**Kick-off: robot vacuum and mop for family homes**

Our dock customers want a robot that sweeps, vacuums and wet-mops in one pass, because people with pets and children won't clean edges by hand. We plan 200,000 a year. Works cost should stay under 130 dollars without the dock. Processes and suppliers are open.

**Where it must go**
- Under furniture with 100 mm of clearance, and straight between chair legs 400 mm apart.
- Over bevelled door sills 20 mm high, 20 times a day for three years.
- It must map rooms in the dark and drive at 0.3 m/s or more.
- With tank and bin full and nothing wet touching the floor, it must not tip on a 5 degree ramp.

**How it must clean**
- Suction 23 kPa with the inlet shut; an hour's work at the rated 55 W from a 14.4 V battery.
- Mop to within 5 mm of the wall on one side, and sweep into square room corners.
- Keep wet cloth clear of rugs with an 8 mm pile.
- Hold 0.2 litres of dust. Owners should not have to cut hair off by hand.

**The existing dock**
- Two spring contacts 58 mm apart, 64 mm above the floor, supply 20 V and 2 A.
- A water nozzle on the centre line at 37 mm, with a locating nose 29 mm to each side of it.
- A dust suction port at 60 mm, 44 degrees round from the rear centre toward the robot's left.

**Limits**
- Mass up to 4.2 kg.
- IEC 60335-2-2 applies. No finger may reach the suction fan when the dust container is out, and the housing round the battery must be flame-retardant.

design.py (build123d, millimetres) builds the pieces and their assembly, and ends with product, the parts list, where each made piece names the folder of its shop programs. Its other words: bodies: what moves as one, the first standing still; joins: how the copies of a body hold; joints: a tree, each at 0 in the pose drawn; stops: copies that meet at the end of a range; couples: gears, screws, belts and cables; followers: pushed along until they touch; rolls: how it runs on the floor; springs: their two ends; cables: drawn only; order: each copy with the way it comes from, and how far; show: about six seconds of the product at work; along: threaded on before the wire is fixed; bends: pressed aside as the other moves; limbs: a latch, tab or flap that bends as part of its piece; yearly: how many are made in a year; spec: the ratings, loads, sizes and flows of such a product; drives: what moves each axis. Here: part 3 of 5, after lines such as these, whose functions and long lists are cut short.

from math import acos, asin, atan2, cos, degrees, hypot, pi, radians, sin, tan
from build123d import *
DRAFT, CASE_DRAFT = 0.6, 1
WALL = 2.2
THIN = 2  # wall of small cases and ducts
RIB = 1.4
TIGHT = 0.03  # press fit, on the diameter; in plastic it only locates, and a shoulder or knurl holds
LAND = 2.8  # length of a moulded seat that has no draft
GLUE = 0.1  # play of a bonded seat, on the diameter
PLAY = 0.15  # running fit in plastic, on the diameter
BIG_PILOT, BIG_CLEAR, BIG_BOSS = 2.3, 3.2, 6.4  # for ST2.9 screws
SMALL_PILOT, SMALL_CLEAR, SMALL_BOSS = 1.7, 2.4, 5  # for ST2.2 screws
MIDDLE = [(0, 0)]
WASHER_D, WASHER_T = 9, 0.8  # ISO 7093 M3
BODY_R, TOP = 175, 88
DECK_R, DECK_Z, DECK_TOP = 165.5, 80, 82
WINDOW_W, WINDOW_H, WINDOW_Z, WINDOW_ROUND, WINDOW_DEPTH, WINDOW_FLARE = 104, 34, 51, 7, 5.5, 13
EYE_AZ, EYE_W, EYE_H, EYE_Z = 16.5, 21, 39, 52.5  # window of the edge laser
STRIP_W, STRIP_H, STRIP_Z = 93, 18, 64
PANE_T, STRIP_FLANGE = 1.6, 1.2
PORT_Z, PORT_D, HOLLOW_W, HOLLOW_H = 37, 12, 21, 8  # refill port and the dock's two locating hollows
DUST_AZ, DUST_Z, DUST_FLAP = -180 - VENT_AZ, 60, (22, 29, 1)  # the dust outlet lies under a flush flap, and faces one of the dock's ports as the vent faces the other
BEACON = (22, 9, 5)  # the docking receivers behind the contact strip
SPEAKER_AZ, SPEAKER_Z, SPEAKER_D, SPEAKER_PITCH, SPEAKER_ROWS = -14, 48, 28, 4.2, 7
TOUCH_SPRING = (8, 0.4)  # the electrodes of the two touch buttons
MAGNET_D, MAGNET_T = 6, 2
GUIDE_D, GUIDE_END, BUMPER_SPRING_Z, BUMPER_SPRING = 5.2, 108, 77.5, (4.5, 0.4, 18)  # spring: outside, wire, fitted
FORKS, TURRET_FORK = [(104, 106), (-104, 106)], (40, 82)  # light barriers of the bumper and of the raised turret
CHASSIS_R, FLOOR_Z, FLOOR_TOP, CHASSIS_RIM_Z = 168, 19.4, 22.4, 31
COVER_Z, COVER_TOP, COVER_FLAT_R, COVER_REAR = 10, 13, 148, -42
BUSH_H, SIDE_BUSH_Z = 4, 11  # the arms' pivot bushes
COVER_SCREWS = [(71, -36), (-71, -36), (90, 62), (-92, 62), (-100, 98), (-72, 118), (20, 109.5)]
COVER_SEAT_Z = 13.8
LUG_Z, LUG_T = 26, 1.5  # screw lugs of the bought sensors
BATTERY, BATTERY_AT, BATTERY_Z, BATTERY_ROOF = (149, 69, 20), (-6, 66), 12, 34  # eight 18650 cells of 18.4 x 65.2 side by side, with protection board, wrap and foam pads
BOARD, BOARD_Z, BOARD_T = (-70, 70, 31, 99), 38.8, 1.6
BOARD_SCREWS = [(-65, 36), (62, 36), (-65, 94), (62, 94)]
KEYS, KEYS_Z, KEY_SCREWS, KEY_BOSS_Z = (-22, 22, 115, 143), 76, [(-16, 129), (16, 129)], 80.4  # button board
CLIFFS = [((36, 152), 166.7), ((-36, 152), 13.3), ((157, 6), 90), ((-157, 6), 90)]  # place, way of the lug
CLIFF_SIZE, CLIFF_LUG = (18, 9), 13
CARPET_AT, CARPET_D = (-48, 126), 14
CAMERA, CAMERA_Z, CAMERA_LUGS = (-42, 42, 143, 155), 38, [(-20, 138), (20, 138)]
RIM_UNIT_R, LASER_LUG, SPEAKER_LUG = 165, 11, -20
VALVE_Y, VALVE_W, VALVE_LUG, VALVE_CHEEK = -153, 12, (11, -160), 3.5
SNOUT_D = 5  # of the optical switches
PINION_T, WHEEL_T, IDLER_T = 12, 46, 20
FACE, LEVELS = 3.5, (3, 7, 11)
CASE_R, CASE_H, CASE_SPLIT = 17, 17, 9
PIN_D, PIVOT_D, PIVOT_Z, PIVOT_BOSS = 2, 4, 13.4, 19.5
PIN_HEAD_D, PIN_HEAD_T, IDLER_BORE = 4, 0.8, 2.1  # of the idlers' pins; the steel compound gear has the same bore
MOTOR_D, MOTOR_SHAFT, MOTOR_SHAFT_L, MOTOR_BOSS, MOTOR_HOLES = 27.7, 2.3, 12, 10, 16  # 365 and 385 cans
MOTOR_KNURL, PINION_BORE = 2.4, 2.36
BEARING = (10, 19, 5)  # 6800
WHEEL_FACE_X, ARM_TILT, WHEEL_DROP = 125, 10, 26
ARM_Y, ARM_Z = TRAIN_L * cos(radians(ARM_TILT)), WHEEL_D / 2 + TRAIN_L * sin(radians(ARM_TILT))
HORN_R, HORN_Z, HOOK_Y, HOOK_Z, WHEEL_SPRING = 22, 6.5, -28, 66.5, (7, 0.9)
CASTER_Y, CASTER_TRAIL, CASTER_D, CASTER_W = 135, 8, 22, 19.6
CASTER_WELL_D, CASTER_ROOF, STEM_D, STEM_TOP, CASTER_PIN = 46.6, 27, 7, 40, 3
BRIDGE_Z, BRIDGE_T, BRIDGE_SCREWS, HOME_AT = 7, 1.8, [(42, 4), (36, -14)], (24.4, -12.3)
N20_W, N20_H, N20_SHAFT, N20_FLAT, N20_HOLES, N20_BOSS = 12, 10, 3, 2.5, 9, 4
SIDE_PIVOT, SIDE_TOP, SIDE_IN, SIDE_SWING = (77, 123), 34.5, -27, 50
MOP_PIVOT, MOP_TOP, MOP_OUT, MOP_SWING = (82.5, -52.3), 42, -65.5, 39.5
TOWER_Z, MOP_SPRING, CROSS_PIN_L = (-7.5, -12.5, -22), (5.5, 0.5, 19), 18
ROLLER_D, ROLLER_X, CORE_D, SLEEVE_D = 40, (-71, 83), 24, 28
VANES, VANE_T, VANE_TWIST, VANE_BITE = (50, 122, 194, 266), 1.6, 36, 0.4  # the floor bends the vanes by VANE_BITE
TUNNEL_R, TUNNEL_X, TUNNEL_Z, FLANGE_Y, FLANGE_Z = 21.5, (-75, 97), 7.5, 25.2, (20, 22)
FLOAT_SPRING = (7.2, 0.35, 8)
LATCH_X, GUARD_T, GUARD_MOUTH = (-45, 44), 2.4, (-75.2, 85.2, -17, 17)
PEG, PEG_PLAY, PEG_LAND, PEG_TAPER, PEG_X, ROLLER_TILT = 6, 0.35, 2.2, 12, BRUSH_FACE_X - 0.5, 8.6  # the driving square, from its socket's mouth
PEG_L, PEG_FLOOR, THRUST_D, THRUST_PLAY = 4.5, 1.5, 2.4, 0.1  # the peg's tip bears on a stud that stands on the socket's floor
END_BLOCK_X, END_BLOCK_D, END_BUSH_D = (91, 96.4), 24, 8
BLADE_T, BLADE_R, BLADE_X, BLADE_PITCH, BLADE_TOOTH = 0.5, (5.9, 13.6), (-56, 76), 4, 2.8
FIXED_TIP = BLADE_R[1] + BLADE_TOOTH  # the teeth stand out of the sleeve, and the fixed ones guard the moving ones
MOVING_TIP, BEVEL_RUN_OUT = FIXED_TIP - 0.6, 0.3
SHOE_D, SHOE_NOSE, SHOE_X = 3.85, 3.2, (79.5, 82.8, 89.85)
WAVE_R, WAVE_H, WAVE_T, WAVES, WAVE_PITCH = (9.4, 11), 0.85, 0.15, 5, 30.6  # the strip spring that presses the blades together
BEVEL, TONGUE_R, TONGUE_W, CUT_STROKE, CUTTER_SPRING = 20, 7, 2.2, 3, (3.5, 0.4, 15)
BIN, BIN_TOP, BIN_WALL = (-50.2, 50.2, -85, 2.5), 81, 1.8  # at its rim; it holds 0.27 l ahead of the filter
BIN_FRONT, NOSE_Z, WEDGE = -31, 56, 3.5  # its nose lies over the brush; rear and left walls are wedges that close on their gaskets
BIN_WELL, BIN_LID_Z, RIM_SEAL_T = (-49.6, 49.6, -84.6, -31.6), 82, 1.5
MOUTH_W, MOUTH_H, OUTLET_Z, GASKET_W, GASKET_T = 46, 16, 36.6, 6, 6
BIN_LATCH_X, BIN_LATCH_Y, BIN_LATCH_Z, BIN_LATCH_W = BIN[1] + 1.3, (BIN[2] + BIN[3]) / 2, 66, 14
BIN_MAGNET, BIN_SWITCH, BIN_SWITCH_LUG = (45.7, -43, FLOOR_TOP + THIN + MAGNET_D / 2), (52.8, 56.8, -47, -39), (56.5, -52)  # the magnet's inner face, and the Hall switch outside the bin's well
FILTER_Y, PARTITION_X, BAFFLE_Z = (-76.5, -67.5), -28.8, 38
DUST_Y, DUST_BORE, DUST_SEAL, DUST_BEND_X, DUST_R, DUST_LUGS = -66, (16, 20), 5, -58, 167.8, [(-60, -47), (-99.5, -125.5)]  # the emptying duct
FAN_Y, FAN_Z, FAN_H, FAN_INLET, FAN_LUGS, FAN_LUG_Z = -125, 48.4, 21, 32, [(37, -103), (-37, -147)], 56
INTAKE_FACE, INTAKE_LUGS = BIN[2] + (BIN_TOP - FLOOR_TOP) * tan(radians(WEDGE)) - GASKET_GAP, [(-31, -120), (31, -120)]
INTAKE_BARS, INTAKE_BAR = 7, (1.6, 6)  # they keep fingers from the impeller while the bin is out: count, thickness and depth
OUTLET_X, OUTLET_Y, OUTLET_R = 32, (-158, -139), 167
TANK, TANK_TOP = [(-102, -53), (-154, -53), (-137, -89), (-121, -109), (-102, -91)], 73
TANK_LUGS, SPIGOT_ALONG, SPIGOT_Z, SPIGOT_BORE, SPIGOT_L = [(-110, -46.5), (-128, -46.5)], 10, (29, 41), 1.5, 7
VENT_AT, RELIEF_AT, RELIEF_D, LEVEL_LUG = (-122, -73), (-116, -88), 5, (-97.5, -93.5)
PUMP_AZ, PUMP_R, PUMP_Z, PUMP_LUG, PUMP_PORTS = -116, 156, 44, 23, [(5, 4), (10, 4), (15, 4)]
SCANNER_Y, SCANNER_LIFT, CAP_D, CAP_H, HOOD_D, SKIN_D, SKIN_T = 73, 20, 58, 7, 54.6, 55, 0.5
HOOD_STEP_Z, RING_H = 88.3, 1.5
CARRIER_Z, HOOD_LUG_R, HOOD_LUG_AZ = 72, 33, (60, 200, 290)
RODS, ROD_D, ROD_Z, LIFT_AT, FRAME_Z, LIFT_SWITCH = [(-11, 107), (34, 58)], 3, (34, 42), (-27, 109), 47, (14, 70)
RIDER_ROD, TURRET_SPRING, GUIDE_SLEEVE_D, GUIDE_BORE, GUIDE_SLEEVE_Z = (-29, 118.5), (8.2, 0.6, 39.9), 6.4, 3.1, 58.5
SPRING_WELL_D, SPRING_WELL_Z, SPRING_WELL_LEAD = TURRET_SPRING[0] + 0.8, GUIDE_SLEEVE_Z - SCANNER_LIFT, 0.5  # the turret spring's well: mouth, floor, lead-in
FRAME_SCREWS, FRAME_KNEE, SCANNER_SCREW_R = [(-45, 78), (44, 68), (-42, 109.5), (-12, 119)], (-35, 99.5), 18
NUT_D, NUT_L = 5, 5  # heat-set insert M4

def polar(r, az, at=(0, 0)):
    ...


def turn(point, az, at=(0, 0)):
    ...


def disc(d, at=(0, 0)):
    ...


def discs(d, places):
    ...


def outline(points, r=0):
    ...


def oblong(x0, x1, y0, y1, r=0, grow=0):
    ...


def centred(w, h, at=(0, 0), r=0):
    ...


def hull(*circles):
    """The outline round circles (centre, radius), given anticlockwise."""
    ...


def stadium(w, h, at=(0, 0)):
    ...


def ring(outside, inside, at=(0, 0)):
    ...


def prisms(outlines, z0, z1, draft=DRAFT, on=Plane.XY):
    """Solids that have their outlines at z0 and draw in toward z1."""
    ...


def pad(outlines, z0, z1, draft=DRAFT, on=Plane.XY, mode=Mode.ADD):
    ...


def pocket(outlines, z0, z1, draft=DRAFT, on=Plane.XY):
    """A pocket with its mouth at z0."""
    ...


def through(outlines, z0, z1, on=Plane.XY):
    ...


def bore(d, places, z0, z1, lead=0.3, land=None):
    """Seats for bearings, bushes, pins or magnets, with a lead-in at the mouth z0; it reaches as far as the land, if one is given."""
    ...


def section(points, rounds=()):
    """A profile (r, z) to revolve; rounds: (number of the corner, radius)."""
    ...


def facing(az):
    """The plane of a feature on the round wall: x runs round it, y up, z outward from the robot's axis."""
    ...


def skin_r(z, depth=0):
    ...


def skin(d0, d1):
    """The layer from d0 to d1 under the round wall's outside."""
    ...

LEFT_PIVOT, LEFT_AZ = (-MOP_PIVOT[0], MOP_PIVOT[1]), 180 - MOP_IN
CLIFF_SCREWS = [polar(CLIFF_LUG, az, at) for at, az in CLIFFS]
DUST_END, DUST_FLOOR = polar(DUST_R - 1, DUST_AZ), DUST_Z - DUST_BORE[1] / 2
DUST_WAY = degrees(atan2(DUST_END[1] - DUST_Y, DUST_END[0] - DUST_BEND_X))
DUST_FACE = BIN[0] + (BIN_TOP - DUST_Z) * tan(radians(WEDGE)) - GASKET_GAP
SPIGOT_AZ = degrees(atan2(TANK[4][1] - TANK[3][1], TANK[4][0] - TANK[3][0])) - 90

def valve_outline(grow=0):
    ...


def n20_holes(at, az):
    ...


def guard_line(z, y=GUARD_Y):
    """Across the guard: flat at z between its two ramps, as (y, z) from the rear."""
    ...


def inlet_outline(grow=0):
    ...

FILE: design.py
def make_brush_guard():
    """A sill slides down either ramp and lifts the brush unit."""
    low, catch, root = TUNNEL_Z - GUARD_T, FLANGE_Z[1] + 0.1, guard_line(TUNNEL_Z, FLANGE_Y)[0][1]
    with BuildPart() as guard:
        pad(outline(guard_line(low) + guard_line(TUNNEL_Z)[::-1]), TUNNEL_X[0] - 3, TUNNEL_X[1] + THIN, 0, Plane.YZ)
        through(oblong(*GUARD_MOUTH, 3), low, TUNNEL_Z)
        for way in (1, -1):
            foot, tip = way * (FLANGE_Y + 0.1), way * (FLANGE_Y - 0.6)
            pad([oblong(x - 6, x + 6, foot, foot + way * 1.3) for x in LATCH_X], root - 0.5, catch + 2.6)
            for x in LATCH_X:  # the barbs slope at 45 degrees, so that a hand pulls the guard off
                pad(outline([(tip, catch + 0.6), (foot + way * 0.3, catch - 0.4), (foot + way * 0.8, catch - 0.4), (foot + way * 0.8, catch + 2.6), (foot + way * 0.2, catch + 2.6), (tip, catch + 0.9)]), x - 4, x + 4, 0, Plane.YZ)
            pocket([oblong(x - 4.5, x + 4.5, foot + way * 0.25, foot - way * 1.4) for x in LATCH_X], root - GUARD_T - 1, root + 0.6, 2)
        pad(oblong(END_BLOCK_X[0] + 0.5, END_BLOCK_X[1] - 0.5, -8, 8), TUNNEL_Z, ROLLER_D / 2 - END_BLOCK_D / 2 - 0.1, 0)  # holds the end block up
    return guard.part


def make_guard_lip():
    with BuildPart() as lip:
        pad(oblong(GUARD_MOUTH[0] + 3, GUARD_MOUTH[1] - 3, 0.5, TUNNEL_Z), 0, 1, 0)
    return lip.part


# The roller's pieces are built along z, with the cutter toward +x.
def core_section():
    r, spine = CORE_D / 2, 3.8
    hollow = disc(CORE_D - 2 * THIN) - oblong(TONGUE_R - spine, r, -spine, spine)
    return disc(CORE_D) - hollow - disc(CUTTER_SPRING[0] + 0.5, (TONGUE_R, 0)) - oblong(BLADE_R[0] - 0.2, r + 1, -BLADE_T / 2 - 0.15, 1.5 * BLADE_T + GLUE / 2) - oblong(WAVE_R[0] - 0.1, WAVE_R[1] + 0.1, -BLADE_T / 2 - WAVE_H, 0)


def make_roller_core():
    with BuildPart() as core:
        pad(core_section(), *ROLLER_X, 0)
    return core.part


def make_roller_sleeve():
    """Four vanes in a V that leads hair to the middle, and a slit over the cutter."""
    middle = sum(ROLLER_X) / 2
    vane = oblong(SLEEVE_D / 2 - 1, ROLLER_D / 2 + VANE_BITE, -VANE_T / 2, VANE_T / 2)
    with BuildPart() as sleeve:
        pad(disc(SLEEVE_D), *ROLLER_X, 0)
        half = Solid.extrude_linear_with_rotation(vane.moved(Pos(0, 0, ROLLER_X[0])), (0, 0, ROLLER_X[0]), (0, 0, middle - ROLLER_X[0]), VANE_TWIST)
        for arm in (half, half.mirror(Plane.XY.offset(middle))):
            add([arm.moved(Rot(0, 0, az)) for az in VANES])
        through([disc(CORE_D), oblong(0, SLEEVE_D, -1.75, 1.75)], ROLLER_X[0] - 1, ROLLER_X[1] + 1)
    return sleeve.part


def roller_cap(face, way):
    """A hair guard at the core's end, with a plug that the core's spine keys."""
    pad(disc(SLEEVE_D + 3), face, face + way * 1.8, 0)
    pad(ring(CORE_D - 2 * THIN - 0.1, CORE_D - 2 * THIN - 3.5) - oblong(0, CORE_D, -3.9, 3.9), face, face - way * 6)


def make_drive_cap():
    """Its square peg drives by a short parallel land and tapers beyond it, so that the roller can be tilted out of the socket."""
    with BuildPart() as cap:
        roller_cap(ROLLER_X[0], -1)
        through(centred(TONGUE_W + 0.3, BLADE_T + 0.7, (TONGUE_R, 0)), ROLLER_X[0], ROLLER_X[0] - 2)
        pad(disc(PEG + 2.4), ROLLER_X[0] - 1.8, PEG_X + 0.8)
        pad(centred(PEG, PEG, r=1.2), PEG_X + 0.8, PEG_X - PEG_LAND, 0)
        pad(centred(PEG, PEG, r=1.2), PEG_X - PEG_LAND, PEG_X - PEG_L, PEG_TAPER)
        pocket(disc(3), ROLLER_X[0], PEG_X - 2.5)
    return cap.part


def make_idle_cap():
    with BuildPart() as cap:
        roller_cap(ROLLER_X[1], 1)
        through(disc(SHOE_NOSE + PLAY, (TONGUE_R, 0)), ROLLER_X[1], ROLLER_X[1] + 2)
        pad(disc(END_BUSH_D - 0.8), ROLLER_X[1] + 1.8, END_BLOCK_X[0] - 0.2)
        bore(PIVOT_D - TIGHT, MIDDLE, END_BLOCK_X[0] - 0.2, ROLLER_X[1] + 1, 0.05, LAND)
    return cap.part


def cam_outline():
    return disc(2 * TONGUE_R + 3.4)


def make_end_block(hole=END_BUSH_D - TIGHT):
    """The idle bearing's block, with the face cam that works the cutter."""
    (x0, x1), high = END_BLOCK_X, 1 + CUT_STROKE / 2
    with BuildPart() as block:
        pad(centred(END_BLOCK_D, END_BLOCK_D, r=3), x0, x1, 0)
        slope = Plane(origin=(0, 0, x0 - high), z_dir=(-CUT_STROKE / 2, 0, TONGUE_R))
        add(prisms(cam_outline(), x0, x0 - 2 * high, 0)[0].split(slope))
        through(disc(hole), x0 - 2 * high, x1)
    return block.part


def make_cam_shoe():
    """On the moving blade's tongue; it slides in the roller's core and cap, and its dome rides on the greased cam."""
    back, shoulder, tip = SHOE_X
    with BuildPart() as shoe:
        pad(disc(SHOE_D), back, shoulder - 0.4, 0)
        pad(disc(SHOE_NOSE), shoulder - 0.4, tip)
        fillet(shoe.edges().group_by(Axis.Z)[-1], 1.1)
        through(disc(TONGUE_W), back, back + 2.5)
    return shoe.part


def blade_outline(tip):
    """Flat: x along the roller, y outward."""
    inner, root = BLADE_R
    teeth = [(x + dx, y) for x in range(BLADE_X[0] + 4, BLADE_X[1] - 2, BLADE_PITCH) for dx, y in ((-1.4, root), (-0.6, tip), (0.6, tip), (1.4, root))]
    return [(BLADE_X[0], inner), (BLADE_X[0], root), *teeth, (BLADE_X[1], root), (BLADE_X[1], inner)]


def fixed_outline():
    """It starts a little later, clear of the spring."""
    return [(max(x, BLADE_X[0] + 1), y) for x, y in blade_outline(FIXED_TIP)]


def moving_outline():
    """It has a tongue at each end, one for its spring and one for the shoe, and lies back to back with the fixed blade."""
    low, high, tip = TONGUE_R - TONGUE_W / 2, TONGUE_R + TONGUE_W / 2, SHOE_X[0] + 2.5
    spring_tongue = [(ROLLER_X[0] + 2, low), (ROLLER_X[0] + 2, high), (BLADE_X[0], high)]
    cam_tongue = [(BLADE_X[1], high), (tip, high), (tip, low)]
    return [(-x, y) for x, y in [*spring_tongue, *blade_outline(MOVING_TIP)[1:-1], *cam_tongue]]


def blade(points, tip):
    pad(outline(points), 0, BLADE_T, 0)
    edge, run = tip + BEVEL_RUN_OUT, BLADE_T / tan(radians(BEVEL))
    through(outline([(edge, 0), (edge - 2 * run, 2 * BLADE_T), (edge + 1, 2 * BLADE_T)]), -BLADE_X[1], BLADE_X[1], Plane.YZ)


def make_fixed_blade():
    with BuildPart() as comb:
        blade(fixed_outline(), FIXED_TIP)
    return comb.part


def make_moving_blade():
    with BuildPart() as comb:
        blade(moving_outline(), MOVING_TIP)
    return comb.part


# ======== Bin, ducts and tank
def bin_cores():
    """What the side cores form: the outlet to the blower, and the port by which the dock empties the bin."""
    outlet = prisms(centred(MOUTH_W, MOUTH_H, (0, OUTLET_Z), 2), -BIN[2] + 1, -FILTER_Y[0] + 2.5, 1, facing(-90))
    port = prisms(centred(*DUST_BORE, (-DUST_Y, DUST_Z), 2), -BIN[0] + 1, -BIN[0] - 5, 1, facing(180))
    return outlet, port


def bin_mouth(grow=0):
    return oblong(*BIN, 3.6 + grow, grow)


def bin_body(inset=0, low=FLOOR_TOP, nose=NOSE_Z):
    """The deep part and the nose, inset from the outside."""
    blocks = []
    for rear, front, z in ((BIN[2], BIN_FRONT, low), (BIN_FRONT - 15, BIN[3], nose)):
        block = prisms(oblong(BIN[0], BIN[1], rear, front, 0, -inset), BIN_TOP, z, 0)[0]
        for axis, end, angle in ((Axis.X, 0, WEDGE), (Axis.Y, 0, WEDGE), (Axis.X, -1, DRAFT), (Axis.Y, -1, DRAFT)):
            block = block.draft([block.faces().sort_by(axis)[end]], Plane(origin=(0, 0, BIN_TOP), z_dir=(0, 0, -1)), angle)
        blocks.append(block.fillet(3.6 - inset, [e for e in block.edges() if e.bounding_box().size.Z > 1]))
    return (blocks[0] + blocks[1]).solid()


def bin_room(inset=0):
    return bin_body(BIN_WALL + inset, FLOOR_TOP + THIN, NOSE_Z + THIN)


def make_bin():
    floor, skirt = FLOOR_TOP + THIN, BIN_TOP - 3.2
    rails = [oblong(a, b, y - 1.2, y + 1.2) for a, b in ((PARTITION_X, PARTITION_X + 4.4), (BIN[1] - 5.2, BIN[1] + 2)) for y in (FILTER_Y[0] - 0.8, FILTER_Y[1] + 0.8)]
    partition = oblong(PARTITION_X - 1.2, PARTITION_X + 1.2, BIN[2] - 1, FILTER_Y[1] + THIN)
    catches = [oblong(side * (BIN[1] - 1.5), side * (BIN_LATCH_X - 0.1), BIN_LATCH_Y + y - 0.8, BIN_LATCH_Y + y + 0.8) for side in (1, -1) for y in (2.2, -2.2)]
    slot = lambda grow: oblong(BIN_MAGNET[0], BIN[1], BIN_MAGNET[1] - MAGNET_D / 2, BIN_MAGNET[1] + MAGNET_D / 2, 0, grow)
    with BuildPart() as box:
        add(bin_body())
        pad(catches, BIN_TOP, BIN_LATCH_Z)  # the lid's latches catch under these
        add(bin_room(), mode=Mode.SUBTRACT)
        add([rib & bin_body(BIN_WALL / 2) for rib in prisms([*rails, partition], floor, skirt)])  # the filter stands between these
        add(prisms(slot(RIB) - slot(GLUE / 2), floor, floor + MAGNET_D)[0] & bin_body(BIN_WALL / 2))  # for the bin switch's magnet
        through(inlet_outline(), NOSE_Z, NOSE_Z + THIN)
        for cores in bin_cores():
            add(cores, mode=Mode.SUBTRACT)
    return box.part


def make_bin_lid():
    """Its baffle makes a riser of the bin's rear left corner, so that the dock sucks from the floor."""
    top, skirt, half = BIN_LID_Z + THIN, BIN_TOP - 3, BIN_LATCH_W / 2
    grips = [(x, BIN_LATCH_Y) for x in (17, -17)]
    baffle_y = DUST_Y + DUST_BORE[0] / 2 + THIN
    baffle = oblong(BIN[0], PARTITION_X + 1.1, baffle_y - 1.1, baffle_y + 1.1) + oblong(PARTITION_X - 1.1, PARTITION_X + 1.1, FILTER_Y[1] + THIN, baffle_y)
    with BuildPart() as lid:
        pad(bin_mouth(0.8), BIN_LID_Z, top, 0)
        pad([bin_mouth(-BIN_WALL - 2 * PLAY) - oblong(*BIN, 0.5, -3.8), oblong(PARTITION_X - 0.7, PARTITION_X + 0.7, BIN[2] + 3, baffle_y), oblong(BIN[0] + 3, PARTITION_X, baffle_y - 0.7, baffle_y + 0.7)], BIN_LID_Z, skirt)
        add(prisms(baffle, BIN_LID_Z, BAFFLE_Z)[0] & bin_room(0.4).moved(Pos(0, 0, BIN_LID_Z - BIN_TOP)))
        for way in (1, -1):
            foot, tip, catch = way * BIN_LATCH_X, way * (BIN_LATCH_X - 0.9), BIN_LATCH_Z - 0.1
            pad(oblong(way * BIN[1], foot + way * 1.5, BIN_LATCH_Y - half, BIN_LATCH_Y + half), BIN_LID_Z, top, 0)
            pad(oblong(foot, foot + way * 1.5, BIN_LATCH_Y - half, BIN_LATCH_Y + half), BIN_LID_Z, catch - 2.6)
            pad(outline([(tip, catch), (foot + way * 0.8, catch), (foot + way * 0.8, catch - 2.6), (foot + way * 0.3, catch - 2.6), (tip, catch - 0.5)]), -BIN_LATCH_Y - 3, -BIN_LATCH_Y + 3, 0, Plane.XZ)
            pocket(oblong(foot + way * 0.25, foot - way * 1.2, BIN_LATCH_Y - 3.4, BIN_LATCH_Y + 3.4), top, BIN_LID_Z, 2)
        pad([stadium(17.6, 23.6, at) for at in grips], BIN_LID_Z, top - 11)
        pocket([stadium(14, 20, at) for at in grips], top, top - 9.2)  # finger holds
    return lid.part


def make_rim_seal():
    with BuildPart() as seal:
        pad(bin_mouth(0.8) - bin_mouth(-BIN_WALL - 2 * PLAY), 0, RIM_SEAL_T, 0)
    return seal.part


def make_bin_flap():
    """Lies on the inlet and keeps the dirt in; the air lifts it."""
    with BuildPart() as flap:
        pad(inlet_outline(3.5), NOSE_Z + THIN, NOSE_Z + THIN + 1, 0)
    return flap.part


def dust_plan(grow, past=0):
    """The emptying duct from the bin's left wall to the rear wall, seen from above."""
    half = DUST_BORE[0] / 2 + grow
    mitre, start = half * tan(radians((DUST_WAY % 180) / 2)), DUST_FACE + 3 + past
    left, right = (turn((past, side * half), DUST_WAY, DUST_END) for side in (1, -1))
    return outline([(start, DUST_Y + half), (DUST_BEND_X - mitre, DUST_Y + half), right, left, (DUST_BEND_X + mitre, DUST_Y - half), (start, DUST_Y - half)])


def dust_seat():
    """The face that carries the duct's gasket, parallel to the bin's wall."""
    return Plane(origin=(DUST_FACE, DUST_Y, DUST_Z), x_dir=(0, 1, 0), z_dir=(1, 0, tan(radians(WEDGE))))


def dust_flanges():
    half = DUST_BORE[0] / 2 + DUST_SEAL + 0.5
    return [oblong(DUST_FACE - 2.4, DUST_FACE + 2, DUST_Y - half, DUST_Y + half), oblong(DUST_R - 2.4, DUST_R, -half, half).moved(Rot(0, 0, DUST_AZ))]


def make_dust_duct():
    roof = DUST_FLOOR + DUST_BORE[1]
    with BuildPart() as duct:
        pad(dust_plan(BIN_WALL), DUST_FLOOR, roof + BIN_WALL)
        pad(dust_flanges(), DUST_FLOOR, roof + DUST_SEAL + 0.5)
        split(bisect_by=dust_seat(), keep=Keep.BOTTOM)
        pocket(dust_plan(0, 3), DUST_FLOOR, roof)
    return duct.part


def make_dust_duct_floor():
    roots = [(DUST_LUGS[0][0], DUST_Y + 5), polar(9, DUST_WAY - 90, DUST_LUGS[1])]
    with BuildPart() as plate:
        pad([dust_plan(BIN_WALL), *[hull((at, 3.8), (root, 4.2)) for at, root in zip(DUST_LUGS, roots)]], DUST_FLOOR, DUST_FLOOR - THIN, 0)
        pad(dust_flanges(), DUST_FLOOR, DUST_FLOOR - DUST_SEAL - 0.5)
        split(bisect_by=dust_seat(), keep=Keep.BOTTOM)
        through(discs(BIG_CLEAR, DUST_LUGS), DUST_FLOOR, DUST_FLOOR - THIN)
    return plate.part


def make_dust_gasket():
    with BuildPart() as gasket:
        pad(centred(DUST_BORE[0] + 2 * DUST_SEAL, DUST_BORE[1] + 2 * DUST_SEAL, r=3) - centred(*DUST_BORE, r=2), 0, GASKET_T, 0)
    return gasket.part


def make_dust_flap():
    """The robot's suction holds it on its seat in the rear wall; the dock's bends it open."""
    with BuildPart() as flap:
        pad(centred(*DUST_FLAP[:2], r=1), 0, DUST_FLAP[2], 0)
    return flap.part


def make_gasket():
    with BuildPart() as gasket:
        pad(centred(MOUTH_W + 2 * GASKET_W, MOUTH_H + 2 * GASKET_W, r=3) - centred(MOUTH_W, MOUTH_H, r=2), 0, GASKET_T, 0)
    return gasket.part


def intake_seat():
    """The face that carries the intake's gasket, parallel to the bin's rear wall."""
    lean = tan(radians(WEDGE))
    return Plane(origin=(0, INTAKE_FACE - (OUTLET_Z - FLOOR_TOP) * lean, OUTLET_Z), x_dir=(1, 0, 0), z_dir=(0, 1, lean))


def make_intake_duct():
    roof, r = OUTLET_Z + MOUTH_H / 2, MOUTH_W / 2
    plan = lambda grow, y: disc(2 * (r + grow), (0, FAN_Y)) + oblong(-r - grow, r + grow, FAN_Y, y)
    pitch, behind_sill = (MOUTH_W + INTAKE_BAR[0]) / (INTAKE_BARS + 1), INTAKE_FACE - THIN - 0.5 - INTAKE_BAR[1] / 2
    with BuildPart() as duct:
        pad(plan(THIN, INTAKE_FACE - 1), FLOOR_TOP, roof + THIN - 0.2)
        pad(oblong(-r - GASKET_W - 1, r + GASKET_W + 1, INTAKE_FACE - 3.4, INTAKE_FACE + 0.5), FLOOR_TOP, roof + GASKET_W + 0.5)
        split(bisect_by=intake_seat(), keep=Keep.BOTTOM)
        pad([hull((at, 3.4), ((at[0] * 0.78, at[1]), 4.5)) for at in INTAKE_LUGS], LUG_Z, LUG_Z + THIN, 0)
        pocket(plan(0, INTAKE_FACE + 3), FLOOR_TOP, roof)
        pad([centred(*INTAKE_BAR, ((k - INTAKE_BARS // 2) * pitch, behind_sill)) for k in range(INTAKE_BARS)], roof, roof - MOUTH_H - 1)
        through([disc(FAN_INLET, (0, FAN_Y))], roof, roof + THIN)
        through(discs(SMALL_CLEAR, INTAKE_LUGS), LUG_Z, LUG_Z + THIN)
    return duct.part


def make_fan_seat():
    with BuildPart() as seat:
        pad(ring(FAN_INLET + 14, FAN_INLET), 0, 3, 0)
    return seat.part


def outlet_end():
    """The duct's end, a chord behind the exhaust grille: its middle and the way that it faces."""
    ends = [((OUTLET_R ** 2 - y ** 2) ** 0.5, y) for y in (OUTLET_Y[0] - THIN, OUTLET_Y[1] + THIN)]
    return [(a + b) / 2 for a, b in zip(*ends)], degrees(atan2(ends[1][1] - ends[0][1], ends[1][0] - ends[0][0])) - 90


def outlet_bore():
    return prisms(oblong(*OUTLET_Y, FAN_Z + 1, FAN_Z + FAN_H - 1, 1, 0.1), OUTLET_X - 6, BODY_R / 1.7, on=Plane.YZ)

def make_outlet_duct():
    (x, y), az = outlet_end()
    with BuildPart() as duct:
        pad(oblong(*OUTLET_Y, FAN_Z + 1, FAN_Z + FAN_H - 1, 3, THIN), OUTLET_X - 6, BODY_R / 1.6, on=Plane.YZ)
        add(outlet_bore(), mode=Mode.SUBTRACT)
        split(bisect_by=Plane(origin=(x, y, 0), z_dir=polar(1, az)), keep=Keep.BOTTOM)
        # both side walls end square
        blunt = [(OUTLET_R ** 2 - v ** 2) ** 0.5 - 2.5 for v in (OUTLET_Y[0] - THIN, OUTLET_Y[1])]
        through([oblong(blunt[0], BODY_R, -BODY_R, OUTLET_Y[0] + 0.5), oblong(blunt[1], BODY_R, -BODY_R, 0)], 0, TOP)
    return duct.part


def make_outlet_foam():
    """An open-cell silencer that the exhaust blows through, drawn solid"""
    with BuildPart() as foam:
        pad(centred(40, FAN_H + 2, r=2), 0, 4, 0)
    return foam.part


def tank_outline(grow=0):
    face = outline(TANK, 4)
    return Face(face.outer_wire().offset_2d(grow)) if grow else face


def spigot_plane(z):
    """On the wall that runs beside the emptying duct."""
    return Plane(origin=(*polar(SPIGOT_ALONG, SPIGOT_AZ + 90, TANK[3]), z), x_dir=polar(1, SPIGOT_AZ + 90), z_dir=polar(1, SPIGOT_AZ))


def make_tank():
    with BuildPart() as tank:
        pad(tank_outline(), TANK_TOP, FLOOR_TOP)
        pad([hull((at, 3.8), ((at[0], TANK[0][1] - 4), 4)) for at in TANK_LUGS], TANK_TOP - THIN, TANK_TOP, 0)
        for z in SPIGOT_Z:
            pad(disc(3.7), -1.2, SPIGOT_L, 1.5, spigot_plane(z))
        pocket(tank_outline(-1.8), TANK_TOP, FLOOR_TOP + 1.8)
        for z in SPIGOT_Z:
            through(disc(SPIGOT_BORE), -3, SPIGOT_L + 1, spigot_plane(z))
        pad(disc(RELIEF_D + 3.4, RELIEF_AT), FLOOR_TOP + 1.8, FLOOR_TOP + LAND + 0.4, 0)
        bore(RELIEF_D - 0.1, [RELIEF_AT], FLOOR_TOP, FLOOR_TOP + LAND + 0.4, 0.2, LAND)
        through(discs(BIG_CLEAR, TANK_LUGS), TANK_TOP - THIN, TANK_TOP)
    return tank.part


def make_tank_lid():
    with BuildPart() as lid:
        pad(tank_outline(), TANK_TOP, TANK_TOP + 1.8, 0)
        pad(tank_outline(-1.85) - tank_outline(-3.1), TANK_TOP, TANK_TOP - 2.5)
        through(disc(2, VENT_AT), TANK_TOP, TANK_TOP + 2)  # under the vent membrane
    return lid.part


# ======== Scanner turret; its round pieces are built on the turret's axis
TURRET_TOP = TOP + SCANNER_LIFT


def make_turret_hood():
    foot, top = CARRIER_Z + THIN, TURRET_TOP - THIN
    lugs = [polar(HOOD_LUG_R, az) for az in HOOD_LUG_AZ]
    with BuildPart() as hood:
        pad(disc(CAP_D - 0.2), foot, HOOD_STEP_Z)
        pad(disc(HOOD_D), HOOD_STEP_Z, top)
        pad([hull((at, 3), ((at[0] * 0.8, at[1] * 0.8), 4.5)) for at in lugs], foot, foot + THIN, 0)
        pocket(disc(CAP_D - 3.6), foot, HOOD_STEP_Z - 1.7)
        pocket(disc(HOOD_D - 3.2), HOOD_STEP_Z - 1.7, top - 1.6)
        through(discs(SMALL_CLEAR, lugs), foot, foot + THIN)
    return hood.part


def make_turret_cap():
    low = TURRET_TOP - CAP_H
    with BuildPart() as cap:
        pad(disc(CAP_D), low, TURRET_TOP)
        chamfer(cap.edges().group_by(Axis.Z)[-1], 0.6)
        pocket(disc(HOOD_D - 0.15), low, TURRET_TOP - THIN)
        through(disc(SKIN_D + 0.2), TURRET_TOP, TURRET_TOP - SKIN_T)
    return cap.part


def make_turret_skin():
    with BuildPart() as plate:
        pad(disc(SKIN_D), 0, SKIN_T, 0)
    return plate.part


def make_turret_ring():
    with BuildPart() as trim:
        pad(ring(CAP_D - 0.2, HOOD_D + 0.1), 0, RING_H, 0)
    return trim.part


def make_scanner_carrier(hole=GUIDE_BORE, hole_draft=0):
    """A long greased sleeve guides it, and a slot on the far rod keeps it from turning. A spring round the sleeve raises it and the rider only draws it down,
    so that it sinks under a hand or a foot.."""
    axis, top, (guide, far) = (0, SCANNER_Y), CARRIER_Z + THIN, RODS
    lugs = [polar(HOOD_LUG_R, az, axis) for az in HOOD_LUG_AZ]
    toward = lambda at, r, root: hull((at, r), ((at[0] * 0.55, SCANNER_Y + (at[1] - SCANNER_Y) * 0.55), root))
    along, cup = degrees(atan2(far[1] - guide[1], far[0] - guide[0])), TURRET_SPRING[0] + 3.4
    with BuildPart() as carrier:
        pad([disc(CAP_D, axis), toward(LIFT_AT, 5.5, 14), toward(TURRET_FORK, 3.5, 6), toward(guide, cup / 2 + 0.4, 12), toward(far, 4.2, 7), *[toward(at, 3, 5) for at in lugs]], CARRIER_Z, top, 0)
        pad(disc(cup, guide), top, DECK_Z - 0.1)
        pad(centred(THIN, 4, TURRET_FORK), top, DECK_Z - 0.7)  # stands in its light barrier when the turret is right up
        pad(disc(GUIDE_SLEEVE_D, guide), CARRIER_Z, GUIDE_SLEEVE_Z, 0.8)
        pad(discs(SMALL_BOSS, lugs), CARRIER_Z, CARRIER_Z - 2.6, 0)
        pocket(ring(SPRING_WELL_D, GUIDE_SLEEVE_D, guide), CARRIER_Z, SPRING_WELL_Z + TURRET_SPRING[2], 0.8)
        pocket(disc(hole, guide), GUIDE_SLEEVE_Z, DECK_Z, hole_draft)
        through(stadium(ROD_D + 1.5, ROD_D + PLAY).moved(Location(far, along)), CARRIER_Z, top)
        through(discs(SMALL_PILOT, lugs) + [disc(NUT_D - 0.4, LIFT_AT), disc(8, (0, SCANNER_Y - 19))] + [disc(2.2, polar(SCANNER_SCREW_R, az, axis)) for az in (90, 210, 330)], CARRIER_Z - 3, DECK_Z)
    return carrier.part


def make_lift_rider():
    """Holds the lead screw's nut above the carrier."""
    low = CARRIER_Z + THIN
    with BuildPart() as rider:
        pad(hull((LIFT_AT, NUT_D - 0.3), (RIDER_ROD, ROD_D + 0.3)), low, low + THIN, 0)
        pad([disc(2 * NUT_D - 0.6, LIFT_AT), disc(ROD_D + 3.6, RIDER_ROD)], low + THIN, DECK_Z - 0.1)
        through([disc(NUT_D, LIFT_AT), disc(ROD_D + 0.3, RIDER_ROD)], low, DECK_Z)
    return rider.part


def make_lift_frame():
    """The turret spring stands in its well."""
    (guide, far), top, floor = RODS, FRAME_Z + BRIDGE_T, SPRING_WELL_Z
    bars = [hull((FRAME_KNEE, 6), (at, r)) for at, r in ((far, 6), (LIFT_AT, 8.5), (FRAME_SCREWS[0], 4.5))] + [hull((far, 6), (FRAME_SCREWS[1], 4.5))]
    bars += [hull((LIFT_AT, 9.5), (at, r)) for at, r in ((RIDER_ROD, 4), (guide, 6.5), (FRAME_SCREWS[2], 4.5), (FRAME_SCREWS[3], 4.5))] + [hull((guide, 6.5), (FRAME_SCREWS[3], 4.5))]
    with BuildPart() as frame:
        pad(bars, FRAME_Z, top, 0)
        pad(disc(SPRING_WELL_D + 3.2, guide), FRAME_Z, floor - BRIDGE_T)
        pad(disc(ROD_D + 3.6, guide), floor - BRIDGE_T, ROD_Z[0] + 0.3)
        pocket(disc(SPRING_WELL_D, guide), top, floor)
        pocket(disc(SPRING_WELL_D + 2 * SPRING_WELL_LEAD, guide), top, top - 2 * SPRING_WELL_LEAD, 45)
        pad(discs(ROD_D + 3.6, [far, RIDER_ROD]), FRAME_Z, ROD_Z[1] - 1)
        pad(centred(N20_W + 4, N20_H + 4, LIFT_AT, 4) - centred(N20_W + 0.6, N20_H + 0.6, LIFT_AT, 0.3), FRAME_Z, FRAME_Z - 4)  # stiffens the motor's seat
        bore(ROD_D - TIGHT, [guide], floor, ROD_Z[0] + 0.3, 0.1, LAND)
        bore(ROD_D - TIGHT, [far, RIDER_ROD], top, ROD_Z[1], 0.05, LAND)
        through(discs(BIG_CLEAR, FRAME_SCREWS) + n20_holes(LIFT_AT, 0) + [disc(SNOUT_D + GLUE, LIFT_SWITCH)], FRAME_Z, top)
    return frame.part


# ======== Boards and springs
def board_cutouts():
    return [(at, SMALL_CLEAR) for at in BOARD_SCREWS] + [(at, BIG_BOSS + 1) for at in FRAME_SCREWS[:2]]


def make_main_board():
    with BuildPart() as board:
        pad(oblong(*BOARD, 3), 0, BOARD_T, 0)
        through([disc(d, at) for at, d in board_cutouts()], 0, BOARD_T)
    return board.part


def make_button_board():
    with BuildPart() as board:
        pad(oblong(*KEYS, 3), 0, BOARD_T, 0)
        through(discs(SMALL_CLEAR, KEY_SCREWS), 0, BOARD_T)
    return board.part


def coil(outside, wire, length):
    with BuildPart() as spring:
        pad(ring(outside, outside - 2 * wire), 0, length, 0)
    return spring.part


HORN = polar(HORN_R, 90 + ARM_TILT, (ARM_Y, ARM_Z))  # y, z of the horn's eye
WHEEL_SPRING_L = round(hypot(HORN[0] - HOOK_Y, HORN[1] - HOOK_Z) - 3.2, 1)


def make_wheel_spring():
    return coil(*WHEEL_SPRING, WHEEL_SPRING_L)


def make_bumper_spring():
    return coil(*BUMPER_SPRING)


def make_mop_spring():
    return coil(*MOP_SPRING)


def make_float_spring():
    return coil(*FLOAT_SPRING)


def make_turret_spring():
    return coil(*TURRET_SPRING)


def make_cutter_spring():
    return coil(*CUTTER_SPRING)


# ======== Bought parts
def screw(d, length, head_d, head_h, point=0.0):
    with BuildPart() as bolt:
        tip = [(0.1 * d, -length), (d / 2, point - length)] if point else [(0.38 * d, -length), (d / 2, 0.12 * d - length)]
        revolve(section([(0, -length), *tip, (d / 2, 0), (head_d / 2, 0), (head_d / 2, 0.5 * head_h), (0.32 * head_d, head_h), (0, head_h)]), Axis.Z)
        through(centred(0.5 * head_d, 0.1 * head_d) + centred(0.1 * head_d, 0.5 * head_d), head_h, 0.55 * head_h)
    return bolt.part


def big_screw(length):
    return screw(2.9, length, 5.5, 2.4, 2.3)


def small_screw(length):
    return screw(2.2, length, 4.2, 1.8, 1.75)


def round_part(outside, length, bore=0.0, edge=0.0):
    """A pin, bush, washer, magnet or bearing ring that stands on z = 0. Knurls are left plain"""
    with BuildPart() as part:
        pad(ring(outside, bore) if bore else disc(outside), 0, length, 0)
        if edge:
            chamfer([e for e in part.edges().filter_by(GeomType.CIRCLE) if e.radius > outside / 2 - 0.01], edge)
    return part.part


def make_touch_spring():
    return coil(*TOUCH_SPRING, TOP - THIN - KEYS_Z - BOARD_T)


def make_idler_pin():
    """Its head keeps the idler off the wheel below. The knurl on its end is left plain"""
    with BuildPart() as pin:
        pad(disc(PIN_HEAD_D), 0, PIN_HEAD_T, 0)
        pad(disc(PIN_D), PIN_HEAD_T, PIN_HEAD_T + 7, 0)
        chamfer(pin.edges().group_by(Axis.Z)[-1], 0.2)
    return pin.part


def make_bearing_inner():
    return round_part(12.9, BEARING[2], BEARING[0])


def make_bearing_outer():
    return round_part(BEARING[1], BEARING[2], 13.1, 0.3)


def make_roller_pin():
    """The knurl is left plain"""
    knurled = END_BLOCK_X[0] - ROLLER_X[1] - 1.2
    with BuildPart() as pin:
        pad(disc(PIVOT_D), 0, knurled, 0)
        pad(disc(PIVOT_D - 0.05), knurled, 12, 0)  # runs free in a bush that pressing has closed to 4.00
        chamfer([pin.edges().group_by(Axis.Z)[k][0] for k in (0, -1)], 0.4)
    return pin.part


def make_wave_strip():
    """As fitted, along z; its waves are drawn straight"""
    crests = [(-BLADE_T / 2 - WAVE_T - (WAVE_H - WAVE_T) * (1 - k % 2), ROLLER_X[0] + 0.5 + k * WAVE_PITCH / 2) for k in range(2 * WAVES + 1)]
    with BuildPart() as strip:
        pad(outline(crests + [(y + WAVE_T, z) for y, z in crests[::-1]]), *WAVE_R, 0, Plane.YZ)
    return strip.part


def make_lift_nut():
    with BuildPart() as nut:
        pad(ring(NUT_D, 4), 0, -NUT_L, 0)
    return nut.part


def motor(length, encoder=False):
    """A 365 or 385 can: the face on z = 0, the can toward -z, two M2.5 threads along y."""
    with BuildPart() as can:
        pad(disc(MOTOR_D), 0, 4 - length, 0)
        fillet(can.edges().group_by(Axis.Z)[-1], 0.9)
        pad(disc(MOTOR_D - 1), 4 - length, -length, 0)
        pad(disc(MOTOR_BOSS), 0, 2, 0)
        pad(disc(8), -length, -length - 2, 0)
        if encoder:
            pad(disc(MOTOR_D - 2), -length - 2, -length - 3.2, 0)
            pad([disc(12), centred(4, 13, (-9, 0))], -length - 3.2, -length - 7, 0)
        else:
            pad([centred(0.5, 3, (x, 0)) for x in (10, -10)], -length, -length - 3.5, 0)
        through(discs(2.5, [(0, MOTOR_HOLES / 2), (0, -MOTOR_HOLES / 2)]), 0, -3.5)
        through(disc(MOTOR_SHAFT + 0.04), 2, -20)
    return can.part


def make_motor_shaft():
    """The knurl is left plain"""
    with BuildPart() as shaft:
        pad(disc(MOTOR_SHAFT), -19.9, 2.5, 0)
        pad(disc(MOTOR_KNURL), 2.5, MOTOR_SHAFT_L, 0)
        chamfer(shaft.edges().group_by(Axis.Z)[-1], 0.2)
    return shaft.part


def make_n20():
    """The face on z = 0, two M1.6 threads along x."""
    with BuildPart() as unit:
        pad(centred(N20_W, N20_H), 0, -9, 0)
        pad(disc(N20_W) & centred(N20_W + 1, N20_H), -9, -24, 0)
        pad([disc(5), centred(0.4, 1.8, (4, 0)), centred(0.4, 1.8, (-4, 0))], -24, -26.5, 0)
        pad(disc(N20_BOSS), 0, 0.8, 0)
        through(discs(1.6, [(N20_HOLES / 2, 0), (-N20_HOLES / 2, 0)]), 0, -2)
        through(disc(N20_SHAFT + 0.06), 1, -6)
    return unit.part


def make_n20_shaft():
    with BuildPart() as shaft:
        pad(disc(N20_SHAFT), -5.9, 10, 0)
        through(oblong(-2, 2, N20_FLAT - N20_SHAFT / 2, 2), 1, 10)
    return shaft.part


def make_lead_screw():
    with BuildPart() as shaft:
        pad(disc(N20_SHAFT), -5.9, 1, 0)
        pad(disc(4), 1, 32, 0)
    return shaft.part


def make_scanner_base():
    with BuildPart() as base:
        pad(disc(50), 0, 12, 0)
        pad(disc(16), 12, 19, 0)
        through([disc(2, polar(SCANNER_SCREW_R, az)) for az in (90, 210, 330)], 0, 5)
    return base.part


def make_scanner_head():
    with BuildPart() as head:
        pad(disc(45), 12.3, 29, 0)
        through(disc(16.1), 12, 19.1)
        through(discs(7, [(7, 22), (-7, 22)]), 25, 18, Plane.XZ)  # sender and receiver
    return head.part


def make_blower():
    """Scroll, outlet, two lugs and the driver board; the inlet is underneath."""
    y0, y1 = (y - FAN_Y for y in OUTLET_Y)
    scroll = lambda inset: hull(((0, 0), 34 - inset), ((-1, -1.5), 34 - inset))
    lugs = [(x, y - FAN_Y) for x, y in FAN_LUGS]
    with BuildPart() as blower:
        pad(scroll(0), 0, FAN_H, 0)
        fillet(blower.edges().group_by(Axis.Z)[-1], 4)
        pad(oblong(y0, y1, 1, FAN_H - 1, 1), 0, OUTLET_X, 0, Plane.YZ)
        through(oblong(y0 - 3, y1 + 2.4, -1, FAN_H + 1) - oblong(y0, y1, 1, FAN_H - 1, 1), OUTLET_X - 6.2, 50, Plane.YZ)
        pad([hull((at, 4), ((at[0] * 0.7, at[1] * 0.7), 6)) for at in lugs], FAN_LUG_Z - FAN_Z, FAN_LUG_Z - FAN_Z + 2.5, 0)
        pad(disc(44), FAN_H, FAN_H + 3, 0)
        pad(oblong(-8, 8, 12, 18), FAN_H + 3, FAN_H + 7, 0)
        pad(disc(24), FAN_H + 3, FAN_H + 5, 0)
        through(disc(56), 2, FAN_H - 3)
        through(oblong(y0 + 3, y1 - 1.5, 3, FAN_H - 4), 0, OUTLET_X, Plane.YZ)
        through(disc(FAN_INLET), 0, 2)
        through(disc(4.06), FAN_H - 3, FAN_H + 4)
        through(discs(BIG_CLEAR, lugs), 0, FAN_H)
    return blower.part


def make_impeller():
    with BuildPart() as impeller:
        pad(disc(52), FAN_H - 5, FAN_H - 3.1, 0)
        pad([oblong(-0.5, 0.5, -8, 8).moved(Location(polar(18, 40 * k), 40 * k - 45)) for k in range(9)], 4, FAN_H - 5, 0)
        pad(disc(4), FAN_H - 5, FAN_H + 3.9, 0)
    return impeller.part


def make_battery():
    with BuildPart() as pack:
        pad(centred(BATTERY[0], BATTERY[2], (0, BATTERY[2] / 2), 8), -BATTERY[1] / 2, BATTERY[1] / 2, 0, Plane.XZ)
    return pack.part


def make_filter():
    """Air passes through its mesh and its pleated paper, which are drawn solid"""
    low, x0, x1, y0, y1 = FLOOR_TOP + THIN, PARTITION_X + 1.3, BIN[1] - 2.6, FILTER_Y[0] + 0.5, FILTER_Y[1] - 0.5
    with BuildPart() as cartridge:
        pad(oblong(x0, x1, y0, y1), low, BIN_TOP - 3.1, 0)
        pad(oblong(x0, x1 - 1.3, y0, y1), BIN_TOP - 3.1, BIN_LID_Z, 0)
        through([outline([(x - 2.4, y0), (x + 2.4, y0), (x, y1 - 2)]) for x in range(-20, 41, 6)], low + 3, BIN_TOP - 5)  # pleats
    return cartridge.part


def lugged(body, z0, z1, lug, root):
    """A sensor's case with one screw lug."""
    pad(body, z0, z1, 0)
    pad(hull((lug, 2.8), (root, 2.9)), LUG_Z, LUG_Z + LUG_T, 0)
    through(disc(SMALL_CLEAR, lug), LUG_Z, LUG_Z + LUG_T)


def make_cliff_sensor():
    with BuildPart() as sensor:
        lugged(centred(*CLIFF_SIZE, r=1), 17, LUG_Z + 3, (CLIFF_LUG, 0), (0, 0))
        through(discs(5, [(4, 0), (-4, 0)]), 17, 19)
    return sensor.part


def make_edge_laser():
    with BuildPart() as laser:
        lugged(oblong(RIM_UNIT_R - 8, RIM_UNIT_R, -6, 6, 1), FLOOR_TOP, EYE_Z + 15, (RIM_UNIT_R - 4, LASER_LUG), (RIM_UNIT_R - 4, 0))
        through(discs(6, [(0, EYE_Z + 9), (0, EYE_Z - 9)]), RIM_UNIT_R - 1, RIM_UNIT_R, Plane.YZ)
    return laser.part


def make_speaker():
    with BuildPart() as box:
        lugged(oblong(RIM_UNIT_R - 7, RIM_UNIT_R - 0.4, -15, 15, 1), FLOOR_TOP, SPEAKER_Z + 16, (RIM_UNIT_R - 4, SPEAKER_LUG), (RIM_UNIT_R - 4, 0))
        through(disc(SPEAKER_D - 3, (0, SPEAKER_Z)), RIM_UNIT_R - 2, RIM_UNIT_R, Plane.YZ)
    return box.part


def make_refill_valve():
    with BuildPart() as valve:
        lugged(valve_outline(), FLOOR_TOP, PORT_Z + 6, VALVE_LUG, (0, VALVE_LUG[1]))
        pad(disc(PORT_D - 1, (0, PORT_Z)), RIM_UNIT_R, skin_r(PORT_Z, WALL + 0.9), 0, Plane.XZ)
        through(disc(4, (0, PORT_Z)), BODY_R, RIM_UNIT_R - 4, Plane.XZ)
        pad(disc(3, (VALVE_Y - 4, PORT_Z + 2)), -6, -8, 0, Plane.YZ)
        pad(disc(3.6, (VALVE_Y - 4, PORT_Z + 2)), -8, -10, 14, Plane.YZ)
    return valve.part


def make_relief_valve():
    """Lets a full tank spill through the floor into the dock's wash tray."""
    with BuildPart() as valve:
        pad(disc(RELIEF_D), 0, LAND + 0.4, 0)
        pad(disc(RELIEF_D + 3), 0, -2.5, 0)
        through(disc(2.5), LAND + 0.4, -1)
    return valve.part


def make_level_sensor():
    """Stands against the tank's wall."""
    x = TANK[0][0] + 0.3
    with BuildPart() as sensor:
        lugged(oblong(x, x + 4.7, LEVEL_LUG[1] + 5.5, LEVEL_LUG[1] + 19.5, 1), FLOOR_TOP, TANK_TOP - 3, LEVEL_LUG, (x + 3.2, LEVEL_LUG[1] + 9))
    return sensor.part


def make_bin_switch():
    """Stands against the bin's well, and senses the bin's magnet through both walls."""
    with BuildPart() as switch:
        lugged(oblong(*BIN_SWITCH, 1), FLOOR_TOP, BIN_MAGNET[2] + 5, BIN_SWITCH_LUG, (BIN_SWITCH[0] + 3.2, BIN_MAGNET[1]))
    return switch.part


def make_beacon_receiver():
    """Two eyes with a rib between them; its face lies on the back of the contact strip."""
    w, h, deep = BEACON
    with BuildPart() as receiver:
        pad(centred(w, h, (0, STRIP_Z), 1), BODY_R - 15, BODY_R, 0, facing(-90))
        add(skin(WALL + STRIP_FLANGE, WALL + STRIP_FLANGE + deep), mode=Mode.INTERSECT)
        through(discs(5, [(x, STRIP_Z) for x in (5, -5)]), BODY_R, skin_r(STRIP_Z, WALL + STRIP_FLANGE + 2), facing(-90))
    return receiver.part


def make_pump():
    """Gearmotor and hose head; x along it."""
    with BuildPart() as pump:
        pad(stadium(2 * PUMP_LUG + 8, 9), 0, 2, 0)
        pad(oblong(2, 18, -9, 9, 3), 0, 19, 0)
        pad(disc(15, (0, 9)), -18, 2, 0, Plane.YZ)
        pad(discs(3, PUMP_PORTS), 19, 20, 0)
        pad(discs(3.6, PUMP_PORTS), 20, 22, 14)
        through(discs(BIG_CLEAR, [(PUMP_LUG, 0), (-PUMP_LUG, 0)]), 0, 2)
    return pump.part


def make_obstacle_sensor():
    """Camera between two line lasers."""
    with BuildPart() as module:
        pad(oblong(*CAMERA, 2), CAMERA_Z, 2 * WINDOW_Z - CAMERA_Z, 0)
        pad([hull((at, 3), ((at[0], CAMERA[2] + 3), 3.1)) for at in CAMERA_LUGS], CAMERA_Z, CAMERA_Z + LUG_T, 0)
        through(discs(SMALL_CLEAR, CAMERA_LUGS), CAMERA_Z, CAMERA_Z + LUG_T)
        through([disc(10, (0, WINDOW_Z))] + [stadium(6, 14, (x, WINDOW_Z)) for x in (34, -34)], -CAMERA[3], 2 - CAMERA[3], Plane.XZ)
    return module.part


def make_carpet_sensor():
    return round_part(CARPET_D, 12, edge=0.5)


def make_optical_switch():
    """Reflective: it looks along -z through its snout."""
    with BuildPart() as switch:
        pad(centred(7, 6), 0, 3.5, 0)
        pad(disc(SNOUT_D), 0, -BRIDGE_T, 0)
    return switch.part


def make_light_barrier():
    with BuildPart() as fork:
        pad(oblong(-5, 5, -6, 1.5) - oblong(-1.6, 1.6, -3, 2), 0, -4.5, 0)
        pad(oblong(-5, 5, -6, 1.5), 0, -0.2, 0)
        pad(disc(SNOUT_D), 0, DECK_TOP - DECK_Z, 0)
    return fork.part


# ======== Where each copy stands, on which body, how it is held, and when it goes in
PLACES, BODIES, JOINS, JOINTS, COUPLES, STOPS, SPRINGS, DRIVES = {}, {"frame": []}, [], [], [], [], [], []
UP, DOWN = Vector(0, 0, 1), Vector(0, 0, -1)
FLIP = Rot(180, 0, 0)


def numbers(vector):
    return [round(v, 4) + 0.0 for v in vector]


def point(place, *at):
    return numbers((place * Pos(*at)).position)


def way(place, *along):
    return (place * Pos(*along)).position - place.position


def copy(piece, place=Location(), body="frame", joins=()):
    PLACES.setdefault(piece, []).append(place)
    name = f"{piece}-{len(PLACES[piece])}"
    BODIES.setdefault(body, []).append(name)
    JOINS.extend([name, other, kind] for other, kind in zip(joins[::2], joins[1::2]))
    return name


def joint(name, kind, on, at, axis, **more):
    """Each joint moves the body of its own name."""
    JOINTS.append({"name": name, "type": kind, "on": on, "moves": name, "at": numbers(at), "axis": numbers(axis), **more})


def step(copies, come_from=None, travel=25):
    return {"put": copies if isinstance(copies, list) else [copies], **({"from": numbers(come_from), "travel": travel} if come_from else {})}


def group(name, *steps):
    return {"group": name, "steps": list(steps)}


def screws(size, places, z, body="frame", flip=False):
    return [copy(f"Screw {size}", Pos(x, y, z) * (FLIP if flip else Location()), body) for x, y in places]


def meshing(phase, teeth, other_teeth, toward=180):
    """The angle of a gear that meshes with one at phase; it lies in the direction toward from that one."""
    return toward + 180 + 180 / other_teeth - (phase - toward) * teeth / other_teeth


def gearbox(name, frame, train, body, case, cover, motor_piece, output, output_joint, phase=0, pivot=True, last="Compound gear"):
    """A motor and its train between a case and a cover; gives the steps that fill the cover, those that close it, and the motor. Teeth and pins get silicone grease.
    last: the compound gear that is farthest from the motor."""
    n, teeth, driver, driver_joint = way(frame, 0, 0, 1), train["teeth"], output, output_joint
    pins, gears, pin_of = [], [], {"Idler": "Idler pin", "Compound gear": "Gear pin", "Steel compound gear": "Hardened gear pin"}
    stages = [("Idler", train["idler"], 2, IDLER_T, IDLER_T)] * bool(train["idler"]) + [(("Compound gear", last)[level], x, level, PINION_T, WHEEL_T) for x, level in train["gears"][::-1]]
    for k, (piece, x, level, takes, gives) in enumerate([*stages, ("Motor pinion", 0, train["gears"][0][1], PINION_T, None)]):
        turning = f"{name} gear {len(stages) - k}" if gives else f"{name} rotor"
        phase = meshing(phase, teeth, takes)
        gears.append(copy(piece, frame * Pos(x, 0, LEVELS[level] - 0.3 * (not gives)) * Rot(0, 0, phase), turning))
        joint(turning, "hinge", body, point(frame, x, 0, LEVELS[level]), n)
        COUPLES.append({"follows": turning, "drive": driver_joint, "ratio": round(-teeth / takes, 5), "between": [gears[-1], driver]})
        if gives:
            pins.append(copy(pin_of[piece], frame * Pos(x, 0, LEVELS[2] + 0.05 if piece == "Idler" else 1), body, (cover, "press")))
        teeth, driver, driver_joint = gives, gears[-1], turning
    can, shaft = copy(motor_piece, frame, body), copy(f"{motor_piece} shaft", frame, turning, (gears[-1], "press"))
    motor_screws = [copy("Screw M2.5x5", frame * Pos(0, side * MOTOR_HOLES / 2, THIN), body) for side in (1, -1)]  # all metric screws have a patch of thread lock
    case_screws = [copy("Screw 2.2x13", frame * Pos(x, y, CASE_H), body) for x, y in train["screws"]]
    motor_side = [step(case), step([can, shaft], -n, 50), step(motor_screws, n), step(gears[-1], n)]
    idlers = bool(train["idler"])
    fill = [step(copies, -n) for copies in (*gears[:idlers], pins, *gears[idlers:-1])]
    if pivot:
        fill.append(step(copy("Pivot pin", frame * Pos(0, 0, PIVOT_Z), body, (cover, "press")), n))
    return motor_side, fill, [step(f"@{name} motor", -n, 45), step(case_screws, n)], [can, shaft]


def bearing(place, inner_body, outer_body, shaft, housing):
    return [copy("Bearing inner ring", place, inner_body, (shaft, "press")), copy("Bearing outer ring", place, outer_body, (housing, "press"))]


def optical_switch(place, holder, body="frame"):
    return copy("Optical switch", place, body, (holder, "glue"))


# ---- Chassis, battery, caster and the sensors that look down
chassis, bottom_cover, battery = copy("Chassis"), copy("Bottom cover"), copy("Battery", Pos(*BATTERY_AT, BATTERY_Z))
mop_bushes = [copy("Small bush", Pos(*at, FLOOR_TOP - BUSH_H), joins=(chassis, "press")) for at in (MOP_PIVOT, LEFT_PIVOT)]

side_bush = copy("Small bush", Pos(*SIDE_PIVOT, SIDE_BUSH_Z), joins=(bottom_cover, "press"))
fork = copy("Caster fork", Pos(0, CASTER_Y), "caster swivel")
caster_axle = Pos(0, CASTER_Y - CASTER_TRAIL, CASTER_D / 2) * Rot(0, 90, 0)
joint("caster swivel", "hinge", "frame", (0, CASTER_Y, CASTER_ROOF + 6), UP)
joint("caster roller", "hinge", "caster swivel", caster_axle.position, (1, 0, 0))
caster_roller = copy("Caster roller", caster_axle, "caster roller")
ORDER = [
    group("caster", step(fork), step(caster_roller, DOWN), step(copy("Caster pin", caster_axle * Pos(0, 0, -13), "caster swivel", (fork, "press")), (1, 0, 0), 30)),
    group("underside", step(bottom_cover), step(side_bush, UP)),
    step(chassis), step(mop_bushes, UP, 70), step("@caster", DOWN, 30),
    step(copy("Washer", Pos(0, CASTER_Y, STEM_TOP + 0.2), "caster swivel"), UP, 50), step(screws("2.9x6.5", [(0, CASTER_Y)], STEM_TOP + 0.2 + WASHER_T, "caster swivel"), UP, 50),
    step(battery, DOWN), step("@underside", DOWN, 30), step(screws("2.9x9.5", COVER_SCREWS, COVER_SEAT_Z, flip=True), DOWN),
    step([copy("Cliff sensor", Location(at, az)) for at, az in CLIFFS], UP, 70), step(screws("2.2x6.5", CLIFF_SCREWS, LUG_Z + LUG_T), UP, 70),
    step(copy("Carpet sensor", Pos(*CARPET_AT, COVER_TOP), joins=(chassis, "glue")), UP, 70),
]

# ---- Wheel modules
WHEEL_FRAMES = {}
